**Compact pneumatic air cylinder: product brief**

**Who needs it and why**
- The buyer builds assembly machines for a large electronics maker and renegotiates its contract every year. It wants one small air cylinder that clamps, pushes, stops and ejects parts on all its machines.
- Volume: 20,000 a year.

**What it must do**
- Stroke 5 mm, +1/−0, driven by air both ways.
- Theoretical push 57 N at 5 bar and 113 N at 10 bar; pull 42 N and 85 N.
- Run at 50 to 500 mm/s.
- Stop 0.34 kg at 500 mm/s by itself, at both ends.
- Work from 0.7 to 10 bar; proof pressure 15 bar.

**Size and mass**
- Body within 28 × 28 mm, and 25 mm along the stroke.
- At most 40 mm overall with the rod in, and 30 mm across as packed.
- At most 35 g.

**What it fits**
- Two M3 socket screws at opposite corners of a 15.5 mm square, heads sunk at either end.
- Two M5 × 0.8 air fittings on one side; their studs enter 3.5 mm.
- Male M5 × 0.8 rod end, with 4 mm of thread left for the tool after locking. The rod must be held while the tool is tightened.

**Environment**
- Clean indoor machines, 5 to 60 °C, filtered air, no greasing in service.
- The machine guides the load and senses its position.
- Ports arrive clean. Ratings stay on the cylinder, on at least 240 mm².

**Our shop**
- We are a precision turning and milling shop.
- We cannot make seals, so they must be stock sizes.
- Assembly is by hand with a bench press and simple tools, without matching or adjusting parts.

**Design reasoning**

**What the brief fixes**

The push needs 113 mm² of piston. The pull leaves 28 mm² for the rod. The hardest moment is the outward stop at 10 bar: the load brings ½ × 0.34 × 0.5² = 0.043 J while the air still pushes with 113 N. The tightest limit is the 25 mm body length.

**Fitting a stroke into 25 mm**

1. **Bore 12 mm, rod 6 mm.** The area is 113 mm² behind the piston and 85 mm² in front. A 10 mm bore gives only 39 N at 5 bar. A 16 mm bore with the same port depth makes the body 29 mm wide, over the limit. A return spring is out: to pull 85 N it would leave 28 N of the push.

2. **A blind bore, closed by one collar.** A through bore needs a second cover. Its ring, seat and gasket take at least 5.8 mm, where the solid rear wall takes 2.5 mm, so the body would grow to 25.3 mm. The stack is: wall 2.5, rear bumper 0.7, piston 4.8, travel 5.3, front bumper 0.8, collar 7.7 and setback 0.2, which makes 22 mm.

3. **A retaining ring holds the collar.** A screwed collar needs locking, and the seals would have to pass its thread. The ring sits in a 13.6 × 1.1 mm groove. It has no lugs, so it clears the collar's 8 mm nose by 1.1 mm when squeezed to pass the mouth. A 20° cone joins the 13 mm mouth to the bore. It leads in the fitted piston seal (12.55 mm) and gasket (12.5 mm), and seats the collar.

**Air through a thin floor**

4. **Blind ports with 1 mm airways.** A port drilled straight through would span 2.9 to 7.1 mm from the rear, and the retracted piston seal would lie across it. Instead, the airways open at 3.5 mm, at the retracted piston's rear edge, and at 13.7 mm, beside the front bumper. In use the seal crosses neither. At 500 mm/s the air in the rear one moves at 113 × 500 / 0.785 = 72 m/s.

5. **The ports set the 25 mm width.** A 3.5 mm stud wants full thread to 4 mm deep. With tap lead and drill run-out the port is 6 mm deep, so 6 (bore radius) + 0.5 (floor) + 6 gives half the width. The floor is 0.4 mm at the hone relief. As a clamped disc at proof pressure it sees 0.75 × 1.5 × 2.1² / 0.4² = 31 MPa, before the airway's edge raises it locally.

6. **Extruded 6063-T6 body.** The die gives trimmed corners and a trough in three faces. The troughs remove 71 mm² × 22 mm, or 4.2 g; without them the cylinder would weigh about 37 g. Hard anodising gives the honed bore a wearing surface.

**Stopping the load**

7. **Snap-in TPU bumpers.** Air cushions need a spear, a seal and a throttle at each end, and 3 mm spears would brake over more than half of the 5 mm stroke. The front ring stands 0.8 mm proud of the collar and the rear one 0.7 mm proud of the piston. The front one is estimated to give 0.75 mm in the worst stop. Its peak force is then 2 × (0.043 J + 113 N × 0.75 mm) / 0.75 mm, about 340 N; TPU stiffens as it gives, so the real peak is higher. Notches across each face let air in under a seated bumper.

8. **The load path stays below yield.** The 340 N runs from the piston through bumper, collar and ring into the body. The piston's front land, 1 mm thick, takes about 255 N of it 0.55 mm outside its root: 6 × 255 × 0.55 / (π × 7.5 × 1²) = 36 MPa. The collar's smallest section in this path, 9 to 10.5 mm across, sees 340 / 23 = 15 MPa. The body's 0.9 mm lip, less the ring's 3.5 mm gap, sees 340 / ((π × 13.6 − 3.5) × 0.9) = 10 MPa in shear. The rod's spigot holds the load with 340 − 113 = 227 N, or 227 / 12.8 = 18 MPa. Yield is about 240 MPa for 6061-T6, 170 for 6063-T6 and 205 for 304. Fatigue at the groove corners and the ring's rating are still to be worked out.

**Guiding and sealing the rod**

9. **The rod runs directly in the collar.** Hard-anodised 6061-T6 is the bearing, 3.2 mm long; a bush would be one more piece to press in. The piston's lands, 11.94 mm across, are the second support. Extended, the rod can cock about 0.2°: 0.043 mm of radial play over 12.9 mm.

10. **The piston is swaged on.** A screwed joint needs locking and its own seal, and an M4 nut, 7.7 mm over its corners, cannot sink inside the piston's 7.5 mm seal groove. The rod is 304 stainless, which spreads without cracking and needs no plating.

11. **Stock nitrile seals.** One double-acting ring seals the piston, squeezed from 2.53 to 2.25 mm, or 11%. A 6 × 9 × 2 mm U-cup seals the rod and a 10 × 1 mm O-ring the collar.

12. **Rod end.** Two flats, 5 mm across, take a spanner. They stay outside the collar with the rod in, so the seal never runs on them in use.

**Making the pieces**

- Body: sawn from the extrusion. Flat-bottomed ports and airways are drilled first, then the bore is cut and honed, which leaves no burr in it. Hard anodised.
- Collar: turned, with all inner grooves in one chucking; reamed, hard anodised.
- Piston: turned, chromated.
- Rod: turned, flats milled, ground.
- Bumpers and port plugs: injection moulded in TPU and LDPE.
- Label: die cut from PET film.
- Bought: three seals, retaining ring, M5 nut.

**Assembly and service**

1. Press the piston on the rod and swage the spigot.
2. Snap in the rear bumper and stretch on the greased piston seal.
3. Push the greased rod seal into the collar, heel first. Add the front bumper and gasket.
4. Slide the piston into the greased bore, then the collar over the rod.
5. Spring in the ring. Test for leaks and stroke.
6. Fit nut, label and plugs.

In service, 4 mm tubes run from the M5 fittings to the machine's valve; there are no cables. With the nut and the ring off, every seal and bumper can be reached. Rod and piston are replaced together.

**Check against the brief**

- Volume: one extrusion die, three moulds and a cutting die are planned for 20,000 a year; shop hours not worked out, not costed.
- Stroke: 5.3 mm plus 0.16 mm of collar play unloaded, against 5 to 6 mm. Bumper squeeze at 10 bar adds about (113 + 85) / (340 / 0.75) = 0.44 mm, which makes 5.9 mm, or more, as TPU is softer at first; to be tested, once the tolerances are added up.
- Force: met in theory, 57/113 N out and 42/85 N in. Seal friction comes off this.
- Speed range and start at 0.7 bar: to be tested. That pressure gives 7.9 N out and 6 N in.
- Stopping 0.34 kg at 500 mm/s: to be tested at both ends. In front only 0.05 mm remains before metal meets metal. The squeeze at 60 °C, and that at the rear, must be worked out first; a bumper that bottoms must stand prouder, in a longer body.
- 10 bar working, 15 bar proof: the port floor's 31 MPa at proof, tripled at the airway's edge, is 93 MPa against 170 MPa yield. Its least thickness and its fatigue are to be settled; proof and leak test to be done.
- Body: met, 25 × 25.1 mm with the label (limit 28 × 28), 22 mm long (25).
- Overall: met, 36 mm with the rod in (limit 40), 26.8 mm across with plugs (30).
- Mass: met, about 33 g of 35 g.
- M3 screws: met, in 6.5 × 3.5 mm counterbores at both ends.
- Fittings: met, full thread to 4 mm deep.
- Rod end: met, 4.8 mm of full thread ahead of the nut (4 needed), and flats to hold the rod.
- 5 to 60 °C and greasing for life: to be tested.
- Clean ports: plugs close both; their grip in transport is to be tested.
- Ratings: met for area, about 270 mm² (240 needed); the print is still to be drawn.
- Shop limits: met for assembly, as nothing is matched or adjusted. Processes other than turning and milling must be bought in. The seals are chosen as stock sizes, to be confirmed against the supplier's sheet.

Trade-offs I accept: there is no wiper, so dust reaches the rod seal. The short, unbushed bearing relies on the machine's guide for side loads. The port floors are thin, so drilling depth must be held closely.

design.py (build123d, millimetres) builds the pieces and their assembly, and ends with product, the parts list, where each made piece names the folder of its shop programs. Its other words: bodies: what moves as one, the first standing still; joins: how the copies of a body hold; joints: a tree, each at 0 in the pose drawn; loose: taken away before the rest moves; flexible: thin and springy; stops: copies that meet at the end of a range; order: each copy with the way it comes from, and how far; show: about six seconds of the product at work; set: formed after fitting; tube: a soft hose that may be pinched shut; yearly: how many are made in a year; spec: the ratings, loads, sizes and flows of such a product; drives: what moves each axis; tools: tool points with their payload.

FILE: design.py
"""Compact double-acting air cylinder: bore 12, stroke 5, rubber bumpers, male rod end.

Each piece on the axis is built along its own z, which points toward the rod end.
In the body, z = 0 is the rear face, the ports look to +x and the label to +y.
"""
from math import cos, radians, sin, tan

from build123d import *


BORE = 12
STROKE = 5  # +1.0 / 0
TRAVEL = STROKE + 0.3  # so that bumpers and seats at their limits still give the stroke
ROD = 6
M5, M5_PITCH, M5_TAP_DRILL = 5, 0.8, 4.2  # ISO 261 coarse thread: rod end, nut and both ports
EDGE = 0.15  # broken edges
LEAD_IN = 0.3  # chamfers where one piece enters another
COAT_ROOM = 0.03  # on a diameter, which hard anodising changes by 0.025
RAMP_ANGLE = 30  # the rod's ramps, which the rod seal slides over

# Body: an extruded square with trimmed corners and a trough in three faces
SIDE = 25
LENGTH = 22
CORNER_CIRCLE = 32
TROUGH_TOP, TROUGH_FLOOR, TROUGH_DEPTH = 12, 7, 2.5
TROUGH_SIDES = (90, 180, 270)
PROFILE_R = 0.4
REAR_WALL = 2.5
REAR_RECESS_D, REAR_RECESS_DEPTH = 12, 0.7
MOUTH_D, MOUTH_DEPTH = 13, 2.7
CONE_ANGLE = 20  # from mouth to bore without a step: it leads the seals in and seats the collar
RELIEF_D, RELIEF_W = 12.2, 1.1  # run-out for the hone at the bore's floor
RING_LIP = 0.9  # DIN 472 edge margin
RING_GROOVE_D, RING_GROOVE_W = 13.6, 1.1  # DIN 472 groove for a 13 mm bore
MOUNT_PITCH, MOUNT_D = 15.5, 3.5  # two through holes on one diagonal
MOUNT_SINK_D, MOUNT_SINK_DEPTH = 6.5, 3.5  # for ISO 4762 M3 heads at either end
MOUNT_HOLES = [(way * MOUNT_PITCH / 2, way * MOUNT_PITCH / 2) for way in (1, -1)]
REAR_PORT_AT, FRONT_PORT_AT = 5, LENGTH - 7.5
PORT_THREAD = 4  # full thread, for M5 x 0.8 fittings whose 4 mm stud enters 3.5 through its gasket
PORT_TAPPED = PORT_THREAD + M5_PITCH  # with the lead of a short-chamfer bottoming tap
PORT_DEPTH = PORT_TAPPED + 1.5 * M5_PITCH
PORT_SINK_D = 5.6
AIRWAY_D = 1
PORTS = (REAR_PORT_AT, FRONT_PORT_AT)

# Bumpers: urethane rings whose flange snaps in behind a lip
SEAT_LIP, SEAT_GROOVE_W, SEAT_UNDERCUT = 0.6, 0.8, 0.4
SEAT_DEPTH = SEAT_LIP + SEAT_GROOVE_W
BUMPER_PLAY = 0.1  # on the diameters and on the flange's thickness
BUMPER_NECK = SEAT_LIP + BUMPER_PLAY
FRONT_SEAT_D, FRONT_BUMPER_BORE, FRONT_BUMPER_PROUD = 9.7, 6.6, 0.8
REAR_SEAT_D, REAR_BUMPER_BORE, REAR_BUMPER_PROUD = 7.5, 3, 0.7
VENTS, VENT_W, VENT_DEPTH = 4, 1, 0.3  # let the air across a seated bumper

# Piston and its seal; the greased lands run directly in the honed, hard-anodised bore
PISTON_D, PISTON_LENGTH = BORE - 0.06, 4.8
PISTON_GROOVE_D, PISTON_GROOVE_W = 7.5, 1.6  # for a stock 12 x 7.5 x 1.4 pneumatic piston seal
PISTON_GROOVE_AT = 3  # its middle
PISTON_HOLE, SOCKET_DEPTH = 4, 0.3  # the socket takes the rod's shoulder
FLARE_D, FLARE_LENGTH = 5.4, 1.2
PISTON_SEAL_ID, PISTON_SEAL_OD, PISTON_SEAL_W = 7.25, 12.3, 1.4  # free sizes
CREST_HEIGHT, CREST_W, CREST_R = 1.1, 0.5, 0.3
RIDGE_HEIGHT, RIDGE_W = 0.25, 0.5  # stands on the groove's floor, with grease on both sides

# Rod and nut
ROD_D = ROD - 0.02  # f8, running in the collar's H8
SPIGOT_D = PISTON_HOLE + 0.03  # pressed in, then swaged
SHOULDER_OUT = 3.5
ROD_END, ROD_THREAD = 10.5, 9
NECK_D, NECK_R = 4.4, 0.3
TIP_CHAMFER = 0.5
ROD_RAMP = 0.7
FLATS = 5
FLATS_LENGTH = 2.5
NUT_FLATS, NUT_HEIGHT, NUT_CORNER_R = 8, 4, 0.6  # DIN 934 M5
NUT_FACE_D, NUT_CONE = 7.4, 30
ROD_SPIN, NUT_SPIN = 10, 5

# Collar, rod seal and tube gasket
COLLAR_D, FLANGE_D = BORE - 0.08, MOUTH_D - 0.1
BEARING_D = ROD + COAT_ROOM  # as reamed; 6 H8 once it is anodised
NOSE_D, NOSE_SETBACK = 8, 0.2
SEAL_POCKET_D, SEAL_POCKET_LENGTH = 9, 2.3  # half-open pocket for a stock 6 x 9 x 2 pneumatic U-cup
LEDGE_W, LEDGE_BORE = 0.5, 8.2  # the seal snaps in over this chamfered ledge, which keeps the struck bumper off its lips
ROD_SEAL_HEIGHT, HEEL_W, HEEL_R, LIPS_W = 2, 1.2, 0.25, 2  # free sizes
LIP_TIP, LIP_BEVEL, CUP_DEPTH, CUP_FLOOR, CUP_R = 0.25, 0.1, 1.1, 0.6, 0.25
GASKET_CORD = 1  # O-ring 10 x 1
GASKET_GROOVE_D, GASKET_GROOVE_W, GASKET_AT = 10.5, 1.4, 2.8

# Retaining ring, as it sits: a stock ring of constant section for the DIN 472 groove, which has no lugs to foul the collar's nose
RING_T, RING_WALL, RING_GAP = 0.94, 1.4, 3.5
NOTCH_D, NOTCH_ANGLE = 1.2, 32  # for the pliers

# Label and dust plugs
LABEL_W, LABEL_R = 20, 2
LABEL_T = 0.1
LABEL_START = 0.4  # from the middle of the trough
LABEL_END_ANGLE = 40  # on the trimmed corner, from the port side
PLUG_HEAD_D, PLUG_HEAD_T, PLUG_PROUD = 7.5, 0.8, 1
PLUG_ROOT_D = 4.6
PLUG_TIP_D, PLUG_TAPER, PLUG_LENGTH = 4.25, 4.8, 6.7
PLUG_HOLLOW_D, PLUG_WALL = 3, 0.8

# Places along the axis, from the rear face, rod retracted
PISTON_AT = REAR_WALL + REAR_BUMPER_PROUD
FRONT_BUMPER_AT = PISTON_AT + PISTON_LENGTH + TRAVEL
COLLAR_AT = FRONT_BUMPER_AT + FRONT_BUMPER_PROUD
CONE_RUN = 0.5 / tan(radians(CONE_ANGLE))  # length for each millimetre of diameter
CONE_TO = LENGTH - MOUTH_DEPTH
CONE_FROM = CONE_TO - (MOUTH_D - BORE) * CONE_RUN
AIRWAYS = (PISTON_AT + LEAD_IN, COLLAR_AT - FRONT_BUMPER_PROUD / 2)  # behind the piston and beside the front bumper
RING_AT = LENGTH - RING_LIP - RING_GROOVE_W
ROD_AT = PISTON_AT + SEAT_DEPTH
TIP_AT = LENGTH + SHOULDER_OUT + ROD_END
NUT_AT = TIP_AT - ROD_THREAD - LEAD_IN
AXIS_HEIGHT = SIDE / 2

# Places within the collar and the rod
COLLAR_CONE = [(d, CONE_FROM - COLLAR_AT + (d - BORE) * CONE_RUN) for d in (COLLAR_D, FLANGE_D)]
FLANGE_TO = RING_AT - COLLAR_AT
COLLAR_LENGTH = LENGTH - NOSE_SETBACK - COLLAR_AT
POCKET_FLOOR = SEAT_DEPTH + LEDGE_W + SEAL_POCKET_LENGTH
SPIGOT_LENGTH = PISTON_LENGTH - SOCKET_DEPTH - SEAT_DEPTH
ROD_LENGTH = TIP_AT - ROD_AT
ROD_SHOULDER = ROD_LENGTH - ROD_END
SHOULDER_D = ROD_D - 2 * ROD_RAMP * tan(radians(RAMP_ANGLE))


def body_profile():
    """The extrusion's section."""
    with BuildSketch() as profile:
        Rectangle(SIDE, SIDE)
        Circle(CORNER_CIRCLE / 2, mode=Mode.INTERSECT)
        face, floor = SIDE / 2, SIDE / 2 - TROUGH_DEPTH
        with Locations(*[Rot(0, 0, angle) for angle in TROUGH_SIDES]):
            Polygon((face, TROUGH_TOP / 2), (floor, TROUGH_FLOOR / 2), (floor, -TROUGH_FLOOR / 2), (face, -TROUGH_TOP / 2),
                    align=None, mode=Mode.SUBTRACT)
        fillet(profile.vertices(), PROFILE_R)
    return profile.sketch


def half_section(*corners):
    """A closed outline of (diameter, z) corners, to revolve about z."""
    with BuildSketch(Plane.XZ) as section:
        with BuildLine():
            Polyline(*[(d / 2, z) for d, z in corners], close=True)
        make_face()
    return section.sketch


def groove(inner_d, outer_d, start, width):
    """The section of a square groove or a plain bore."""
    return half_section((inner_d, start), (outer_d, start), (outer_d, start + width), (inner_d, start + width))


def bumper_seat(d):
    """The section of a recess with a lip and an undercut, open at z = 0."""
    undercut_d = d + 2 * SEAT_UNDERCUT
    return half_section((0, 0), (d + 2 * LEAD_IN, 0), (d, LEAD_IN), (d, SEAT_LIP),
                        (undercut_d, SEAT_LIP), (undercut_d, SEAT_DEPTH), (0, SEAT_DEPTH))


def make_body():
    port_face = Plane.YZ.offset(SIDE / 2)
    with BuildPart() as body:
        extrude(body_profile(), amount=LENGTH)
        # blind bore with its cone, mouth and relief; rear recess
        revolve(half_section((0, REAR_WALL), (BORE, REAR_WALL), (BORE, CONE_FROM), (MOUTH_D, CONE_TO),
                             (MOUTH_D, LENGTH - LEAD_IN), (MOUTH_D + 2 * LEAD_IN, LENGTH), (0, LENGTH)), Axis.Z, mode=Mode.SUBTRACT)
        revolve(groove(0, RELIEF_D, REAR_WALL, RELIEF_W), Axis.Z, mode=Mode.SUBTRACT)
        revolve(groove(0, REAR_RECESS_D, 0, REAR_RECESS_DEPTH), Axis.Z, mode=Mode.SUBTRACT)
        # ring groove; the edge that the seals meet on their way in is broken
        revolve(half_section((0, RING_AT - EDGE), (MOUTH_D, RING_AT - EDGE), (MOUTH_D + 2 * EDGE, RING_AT), (RING_GROOVE_D, RING_AT),
                             (RING_GROOVE_D, LENGTH - RING_LIP), (0, LENGTH - RING_LIP)), Axis.Z, mode=Mode.SUBTRACT)
        # mounting holes, counterbored from both ends
        for z, turn in ((LENGTH, 0), (0, 180)):
            with Locations(*[Location((x, y, z), (turn, 0, 0)) for x, y in MOUNT_HOLES]):
                CounterBoreHole(MOUNT_D / 2, MOUNT_SINK_D / 2, MOUNT_SINK_DEPTH)
        # ports, and the airways from their floors into the bore
        with Locations(port_face), Locations(*[(0, z) for z in PORTS]):
            Hole(M5_TAP_DRILL / 2, PORT_DEPTH)
            CounterSinkHole(M5 / 2, PORT_SINK_D / 2, PORT_TAPPED, counter_sink_angle=90)
        with Locations(port_face), Locations(*[(0, z) for z in AIRWAYS]):
            Hole(AIRWAY_D / 2, SIDE / 2)
    return body.part


def make_collar():
    with BuildPart() as collar:
        # spigot, seating cone, flange and nose round the rod's bearing
        revolve(half_section((BEARING_D, 0), (COLLAR_D - 2 * LEAD_IN, 0), (COLLAR_D, LEAD_IN), *COLLAR_CONE,
                             (FLANGE_D, FLANGE_TO), (NOSE_D, FLANGE_TO),
                             (NOSE_D, COLLAR_LENGTH - LEAD_IN), (NOSE_D - 2 * LEAD_IN, COLLAR_LENGTH),
                             (BEARING_D + 2 * EDGE, COLLAR_LENGTH), (BEARING_D, COLLAR_LENGTH - EDGE)), Axis.Z)
        # the rod seal's lead-in, ledge and pocket; bumper seat and gasket groove
        revolve(half_section((0, SEAT_DEPTH), (LEDGE_BORE + 2 * LEAD_IN, SEAT_DEPTH), (LEDGE_BORE, SEAT_DEPTH + LEAD_IN),
                             (LEDGE_BORE, POCKET_FLOOR), (BEARING_D + 2 * EDGE, POCKET_FLOOR),
                             (BEARING_D, POCKET_FLOOR + EDGE), (0, POCKET_FLOOR + EDGE)), Axis.Z, mode=Mode.SUBTRACT)
        revolve(groove(0, SEAL_POCKET_D, SEAT_DEPTH + LEDGE_W, SEAL_POCKET_LENGTH), Axis.Z, mode=Mode.SUBTRACT)
        revolve(bumper_seat(FRONT_SEAT_D), Axis.Z, mode=Mode.SUBTRACT)
        revolve(groove(GASKET_GROOVE_D, BORE, GASKET_AT - GASKET_GROOVE_W / 2, GASKET_GROOVE_W), Axis.Z, mode=Mode.SUBTRACT)
    return collar.part


def make_piston():
    socket = PISTON_LENGTH - SOCKET_DEPTH
    with BuildPart() as piston:
        with BuildSketch():
            Circle(PISTON_D / 2)
        extrude(amount=PISTON_LENGTH)
        chamfer(piston.edges().filter_by(GeomType.CIRCLE), LEAD_IN)
        # countersink for the swage, hole for the spigot, socket for the shoulder
        revolve(half_section((0, SEAT_DEPTH), (FLARE_D, SEAT_DEPTH), (PISTON_HOLE, SEAT_DEPTH + FLARE_LENGTH),
                             (PISTON_HOLE, socket - LEAD_IN), (PISTON_HOLE + 2 * LEAD_IN, socket),
                             (ROD, socket), (ROD, PISTON_LENGTH), (0, PISTON_LENGTH)), Axis.Z, mode=Mode.SUBTRACT)
        # bumper seat and seal groove
        revolve(bumper_seat(REAR_SEAT_D), Axis.Z, mode=Mode.SUBTRACT)
        revolve(groove(PISTON_GROOVE_D, BORE, PISTON_GROOVE_AT - PISTON_GROOVE_W / 2, PISTON_GROOVE_W), Axis.Z, mode=Mode.SUBTRACT)
    return piston.part


def make_piston_rod():
    thread_from, flats_from = ROD_LENGTH - ROD_THREAD, ROD_SHOULDER - FLATS_LENGTH
    run_out = (ROD - FLATS) / 2 / tan(radians(RAMP_ANGLE))
    with BuildPart() as rod:
        # swaged spigot, sliding length, seal ramp, neck and thread
        revolve(half_section((0, 0), (FLARE_D, 0), (SPIGOT_D, FLARE_LENGTH), (SPIGOT_D, SPIGOT_LENGTH),
                             (ROD_D, SPIGOT_LENGTH), (ROD_D, ROD_SHOULDER - ROD_RAMP), (SHOULDER_D, ROD_SHOULDER),
                             (NECK_D, ROD_SHOULDER), (NECK_D, thread_from - (M5 - NECK_D) / 2), (M5, thread_from),
                             (M5, ROD_LENGTH - TIP_CHAMFER), (M5 - 2 * TIP_CHAMFER, ROD_LENGTH), (0, ROD_LENGTH)), Axis.Z)
        shoulder = rod.edges().filter_by(GeomType.CIRCLE).filter_by_position(Axis.Z, ROD_SHOULDER - EDGE, ROD_SHOULDER + EDGE)
        fillet(shoulder.sort_by(SortBy.RADIUS)[0], NECK_R)
        # spanner flats, which run out in a ramp for the seal's lip
        with BuildSketch(Plane.XZ):
            Polygon((FLATS / 2, ROD_SHOULDER), (FLATS / 2, flats_from), (ROD / 2, flats_from - run_out), (ROD / 2, ROD_SHOULDER), align=None)
            mirror(about=Plane.YZ)
        extrude(amount=ROD / 2, both=True, mode=Mode.SUBTRACT)
    return rod.part


def bumper(seat_d, bore, proud):
    """A flanged ring; the face that is struck lies at z = 0."""
    d = seat_d - BUMPER_PLAY
    flange_d, height = d + 2 * SEAT_UNDERCUT, proud + SEAT_DEPTH
    with BuildPart() as ring:
        revolve(half_section((bore, 0), (d, 0), (d, proud + BUMPER_NECK), (flange_d, proud + BUMPER_NECK),
                             (flange_d, height - EDGE), (flange_d - 2 * EDGE, height), (bore, height)), Axis.Z)
        with BuildSketch():
            with PolarLocations(d / 2, VENTS):
                Rectangle(d - bore / 2, VENT_W)
        extrude(amount=VENT_DEPTH, mode=Mode.SUBTRACT)
    return ring.part


def make_front_bumper():
    return bumper(FRONT_SEAT_D, FRONT_BUMPER_BORE, FRONT_BUMPER_PROUD)


def make_rear_bumper():
    return bumper(REAR_SEAT_D, REAR_BUMPER_BORE, REAR_BUMPER_PROUD)


def make_rod_seal():
    """A U-cup whose heel clears rod and pocket; its thin, trimmed lips lie at z = 0 and face the pressure."""
    middle = (ROD + SEAL_POCKET_D) / 2
    tips_w = LIPS_W - 2 * LIP_BEVEL
    flank = [(tips_w, 0), (LIPS_W, LIP_BEVEL), (HEEL_W, CUP_DEPTH + CUP_R), (HEEL_W, ROD_SEAL_HEIGHT)]
    cup = [(tips_w - 2 * LIP_TIP, 0), (CUP_FLOOR, CUP_DEPTH)]
    with BuildPart() as seal:
        for side, mode in ((flank, Mode.ADD), (cup, Mode.SUBTRACT)):
            revolve(half_section(*[(middle + way * w, z) for way in (1, -1) for w, z in side[::way]]), Axis.Z, mode=mode)
        for z, radius in ((CUP_DEPTH, CUP_R), (ROD_SEAL_HEIGHT, HEEL_R)):
            fillet(seal.edges().filter_by(GeomType.CIRCLE).filter_by_position(Axis.Z, z - EDGE, z + EDGE), radius)
    return seal.part


def make_piston_seal():
    """A ring with a rounded crest that seals both ways; its middle lies at z = 0."""
    inner, outer = PISTON_SEAL_ID / 2, PISTON_SEAL_OD / 2
    foot, flank, side = inner + RIDGE_HEIGHT, outer - CREST_HEIGHT, PISTON_SEAL_W / 2
    with BuildPart() as seal:
        with BuildSketch(Plane.XZ) as section:
            Polygon((foot, -side), (flank, -side), (outer, -CREST_W / 2), (outer, CREST_W / 2), (flank, side), (foot, side), align=None)
            fillet(section.vertices().group_by(Axis.X)[-1], CREST_R)
            with Locations((foot, 0)):
                Rectangle(2 * RIDGE_HEIGHT, RIDGE_W)
        revolve(axis=Axis.Z)
    return seal.part


def make_tube_gasket():
    """The O-ring, stretched into its groove and squeezed alike inside and outside."""
    with BuildPart() as gasket:
        Torus((GASKET_GROOVE_D + BORE) / 4, GASKET_CORD / 2)
    return gasket.part


def make_retaining_ring():
    outer = RING_GROOVE_D / 2
    inner = outer - RING_WALL
    with BuildPart() as ring:
        with BuildSketch():
            Circle(outer)
            Circle(inner, mode=Mode.SUBTRACT)
            Rectangle(RING_GROOVE_D, RING_GAP, align=(Align.MIN, Align.CENTER), mode=Mode.SUBTRACT)
            with PolarLocations(inner, 2, -NOTCH_ANGLE, 2 * NOTCH_ANGLE, endpoint=True):
                Circle(NOTCH_D / 2, mode=Mode.SUBTRACT)
        extrude(amount=RING_T)
    return ring.part


def make_rod_nut():
    rim_d = NUT_FLATS / cos(radians(30))
    drop = (rim_d - NUT_FACE_D) / 2 * tan(radians(NUT_CONE))
    with BuildPart() as nut:
        with BuildSketch() as hexagon:
            RegularPolygon(rim_d / 2, 6, rotation=90)
            fillet(hexagon.vertices(), NUT_CORNER_R)
        extrude(amount=NUT_HEIGHT)
        revolve(half_section((M5, LEAD_IN), (M5 + 2 * LEAD_IN, 0), (NUT_FACE_D, 0), (rim_d, drop), (rim_d, NUT_HEIGHT - drop),
                             (NUT_FACE_D, NUT_HEIGHT), (M5 + 2 * LEAD_IN, NUT_HEIGHT), (M5, NUT_HEIGHT - LEAD_IN)),
                Axis.Z, mode=Mode.INTERSECT)
    return nut.part


def make_label():
    """A plain film that lies on the trough's floor, its slope, the land and the trimmed corner."""
    profile = body_profile()
    with BuildPart() as label:
        with BuildSketch():
            add(profile)
            offset(amount=LABEL_T)
            add(profile, mode=Mode.SUBTRACT)
            Rectangle(SIDE, SIDE, align=Align.MIN, mode=Mode.INTERSECT)
        extrude(amount=LENGTH / 2, both=True)
        # each end is trimmed square to the face that it lies on
        trough = Plane((LABEL_START, 0, 0), x_dir=(1, 0, 0), z_dir=(0, 1, 0))
        c, s = cos(radians(LABEL_END_ANGLE)), sin(radians(LABEL_END_ANGLE))
        corner = Plane((0, 0, 0), x_dir=(-s, c, 0), z_dir=(c, s, 0))
        for end in (trough, corner):
            with BuildSketch(end):
                RectangleRounded(SIDE, LABEL_W, LABEL_R, align=(Align.MIN, Align.CENTER))
            extrude(amount=SIDE, mode=Mode.INTERSECT)
    return label.part


def make_port_plug():
    """A hollow taper plug; the underside of its head lies at z = 0."""
    floor = PLUG_WALL - PLUG_LENGTH
    with BuildPart() as plug:
        revolve(half_section((0, -PLUG_LENGTH), (PLUG_TIP_D - 2 * LEAD_IN, -PLUG_LENGTH), (PLUG_TIP_D, LEAD_IN - PLUG_LENGTH),
                             (PLUG_TIP_D, -PLUG_TAPER), (PLUG_ROOT_D, 0), (PLUG_HEAD_D, 0),
                             (PLUG_HEAD_D, PLUG_HEAD_T), (0, PLUG_HEAD_T)), Axis.Z)
        revolve(half_section((0, floor), (PLUG_TIP_D - 2 * PLUG_WALL, floor), (PLUG_HOLLOW_D, PLUG_HEAD_T), (0, PLUG_HEAD_T)),
                Axis.Z, mode=Mode.SUBTRACT)
        rims = plug.edges().filter_by(GeomType.CIRCLE)
        fillet(rims.group_by(Axis.Z)[-1] + rims.sort_by(SortBy.RADIUS)[:1], LEAD_IN)
    return plug.part


def on_axis(x, spin=0):
    """Lays a piece's z along the cylinder's axis, x from the rear face."""
    return Location((x, 0, AXIS_HEIGHT)) * Plane.YZ.location * Rot(0, 0, spin)


def on_port(x, out=0):
    """A point on a port's axis, so far outside the port face."""
    return [x, SIDE / 2 + out, AXIS_HEIGHT]


if __name__ == "__main__":
    port_plug = make_port_plug()
    assembly = Compound(children=[
        on_axis(0) * make_body(),  # Body-1
        on_axis(COLLAR_AT) * make_collar(),  # Collar-1
        on_axis(COLLAR_AT + POCKET_FLOOR - ROD_SEAL_HEIGHT) * make_rod_seal(),  # Rod seal-1
        on_axis(COLLAR_AT + GASKET_AT) * make_tube_gasket(),  # Tube gasket-1
        on_axis(FRONT_BUMPER_AT) * make_front_bumper(),  # Front bumper-1
        on_axis(RING_AT) * make_retaining_ring(),  # Retaining ring-1
        on_axis(PISTON_AT) * make_piston(),  # Piston-1
        on_axis(PISTON_AT + PISTON_GROOVE_AT) * make_piston_seal(),  # Piston seal-1
        on_axis(REAR_WALL) * make_rear_bumper(),  # Rear bumper-1
        on_axis(ROD_AT, ROD_SPIN) * make_piston_rod(),  # Piston rod-1
        on_axis(NUT_AT, NUT_SPIN) * make_rod_nut(),  # Rod nut-1
        on_axis(LENGTH / 2) * make_label(),  # Label-1
        *[Location(on_port(x, PLUG_PROUD), (-90, 0, 0)) * port_plug for x in PORTS],  # Port plug
    ])

PLUG_PULL = 10
AHEAD, BEHIND = [1, 0, 0], [-1, 0, 0]

product = {
    "name": "Compact air cylinder, bore 12, stroke 5",
    "yearly": 20000,
    "pieces": {
        # the bore is honed to Ra 0.2 before it is anodised
        "Body": {"folder": "body", "material": "aluminium 6063-T6", "finish": "hard anodised aluminium",
                 "threads": [{"male": False, "d": M5, "pitch": M5_PITCH, "from": [SIDE / 2, 0, z], "to": [SIDE / 2 - PORT_THREAD, 0, z]} for z in PORTS]},
        "Collar": {"folder": "collar", "material": "aluminium 6061-T6", "finish": "hard anodised aluminium"},
        "Piston": {"folder": "piston", "material": "aluminium 6061-T6", "finish": "aluminium"},
        "Piston rod": {"folder": "piston_rod", "material": "stainless steel 304", "finish": "stainless steel", "set": True,
                       "threads": [{"male": True, "d": M5, "pitch": M5_PITCH, "from": [0, 0, ROD_LENGTH], "to": [0, 0, ROD_LENGTH - ROD_THREAD]}]},
        "Front bumper": {"folder": "front_bumper", "material": "TPU", "finish": "#d9c58f plastic"},
        "Rear bumper": {"folder": "rear_bumper", "material": "TPU", "finish": "#d9c58f plastic"},
        "Label": {"folder": "label", "material": "PET", "finish": "#c9cacd plastic"},
        "Port plug": {"folder": "port_plug", "material": "LDPE", "finish": "#e6e3d8 plastic"},
        # seals are drawn at their free section, and without the grease that they, the bore and the rod carry
        "Rod seal": {"bought": "pneumatic rod seal, U-cup 6 x 9 x 2 NBR, 10 bar", "material": "rubber NBR", "finish": "black rubber",
                     "grams": 0.05},
        "Piston seal": {"bought": "pneumatic piston seal, double-acting, 12 x 7.5 x 1.4 NBR, 10 bar", "material": "rubber NBR",
                        "finish": "black rubber", "grams": 0.1},
        "Tube gasket": {"bought": "O-ring 10 x 1 NBR 70", "material": "rubber NBR", "finish": "black rubber", "grams": 0.03},
        "Retaining ring": {"bought": "internal circlip of constant section for a 13 mm bore, Smalley FH-013", "material": "spring steel",
                           "finish": "blackened steel", "grams": 0.35, "flexible": True},
        # a jam nut: it runs free until it is tightened against the user's load
        "Rod nut": {"bought": "hexagon nut DIN 934 M5, black zinc", "material": "steel", "finish": "#5a6063 steel", "grams": 1.1,
                    "threads": [{"male": False, "d": M5, "pitch": M5_PITCH, "from": [0, 0, 0], "to": [0, 0, NUT_HEIGHT]}]},
    },
    "bodies": {
        "tube": ["Body-1", "Collar-1", "Rod seal-1", "Tube gasket-1", "Front bumper-1", "Retaining ring-1", "Label-1"],
        "rod": ["Piston rod-1", "Piston-1", "Piston seal-1", "Rear bumper-1", "Rod nut-1"],
        "rear plug": ["Port plug-1"],
        "front plug": ["Port plug-2"],
    },
    "joins": [
        ["Piston rod-1", "Piston-1", "stake"],  # pressed on and swaged, which also makes the joint airtight
        ["Rear bumper-1", "Piston-1", "snap"],
        ["Front bumper-1", "Collar-1", "snap"],
        ["Retaining ring-1", "Body-1", "snap"],
        ["Label-1", "Body-1", "glue"],  # self-adhesive
    ],
    "joints": [
        # the air drives the slide; the round rod is free to turn
        {"name": "stroke", "type": "turn-slide", "on": "tube", "moves": "rod", "at": [LENGTH, 0, AXIS_HEIGHT], "axis": AHEAD,
         "range": {"slide": [0, TRAVEL]}},
        # the dust plugs are pulled before the fittings go in
        *[{"name": f"{end} plug", "type": "slide", "on": "tube", "moves": f"{end} plug", "at": on_port(x), "axis": [0, 1, 0],
           "range": [0, PLUG_PULL], "loose": True} for end, x in zip(("rear", "front"), PORTS)],
    ],
    "stops": [
        {"joint": "stroke.slide", "at": 0, "between": ["Rear bumper-1", "Body-1"]},
        {"joint": "stroke.slide", "at": TRAVEL, "between": ["Piston-1", "Front bumper-1"]},
    ],
    # Supply: compressed air, 0.7 to 10 bar, from the host machine's 5/2 valve; there are no electrics.
    # The rear port extends the rod (113 mm2: 57 N at 5 bar, 113 N at 10), the front port retracts it (85 mm2: 42 N and 85 N).
    "drives": [{"joint": "stroke.slide", "by": ["Body-1", "Piston-1"], "rated": 57, "peak": 113, "speed": 500, "brake": False}],
    # 0.34 kg at 500 mm/s is the 0.043 J that the bumpers take
    "tools": [{"on": "Piston rod-1", "at": [TIP_AT, 0, AXIS_HEIGHT], "payload_kg": 0.34}],
    "order": [
        {"put": ["Body-1"]},
        {"group": "piston", "steps": [
            {"put": ["Piston-1"]},
            {"put": ["Piston rod-1"], "from": AHEAD, "travel": 10},
            {"put": ["Rear bumper-1"], "from": BEHIND, "travel": 10},
            {"put": ["Piston seal-1"], "from": BEHIND, "travel": 10},  # stretched over the land
        ]},
        {"put": ["@piston"], "from": AHEAD, "travel": 25},
        {"group": "collar", "steps": [
            {"put": ["Collar-1"]},
            {"put": ["Rod seal-1"], "from": BEHIND, "travel": 10},  # heel first; the outer lip folds in and springs out behind the ledge
            {"put": ["Front bumper-1"], "from": BEHIND, "travel": 10},
            {"put": ["Tube gasket-1"], "from": BEHIND, "travel": 10},  # stretched over the spigot
        ]},
        {"put": ["@collar"], "from": AHEAD, "travel": 25},
        {"put": ["Retaining ring-1"], "from": AHEAD, "travel": 20},  # held closed with pliers
        {"put": ["Rod nut-1"], "from": AHEAD, "travel": 12},
        {"put": ["Label-1"], "from": [0, 0, 1], "travel": 10},
        {"put": ["Port plug-1", "Port plug-2"], "from": [0, 1, 0], "travel": PLUG_PULL},
    ],
    "show": [
        {"move": {"rear plug": PLUG_PULL, "front plug": PLUG_PULL}, "seconds": 1},
        *[{"move": {"stroke.slide": end}, "seconds": seconds} for seconds in (1, 0.8, 0.4, 0.4) for end in (TRAVEL, 0)],
    ],
    "spec": {
        "size": [TIP_AT, SIDE + PLUG_PROUD + PLUG_HEAD_T, SIDE],
        "grams": 31.5,
        "mates": [["Body-1", "M5"], ["Piston rod-1", "M5"]],
        "loads": [{"in": "Body-1", "bar": 10}, {"joint": "stroke.slide", "newtons": 113}],
        "flows": [{"of": "air", "bar": 10, "in": on_port(port, -1), "out": [airway, (BORE - AIRWAY_D) / 2, AXIS_HEIGHT], "bore": AIRWAY_D,
                   "open": {"rear plug": PLUG_PULL, "front plug": PLUG_PULL, "stroke.slide": STROKE / 2}}
                  for port, airway in zip(PORTS, AIRWAYS)],
    },
}
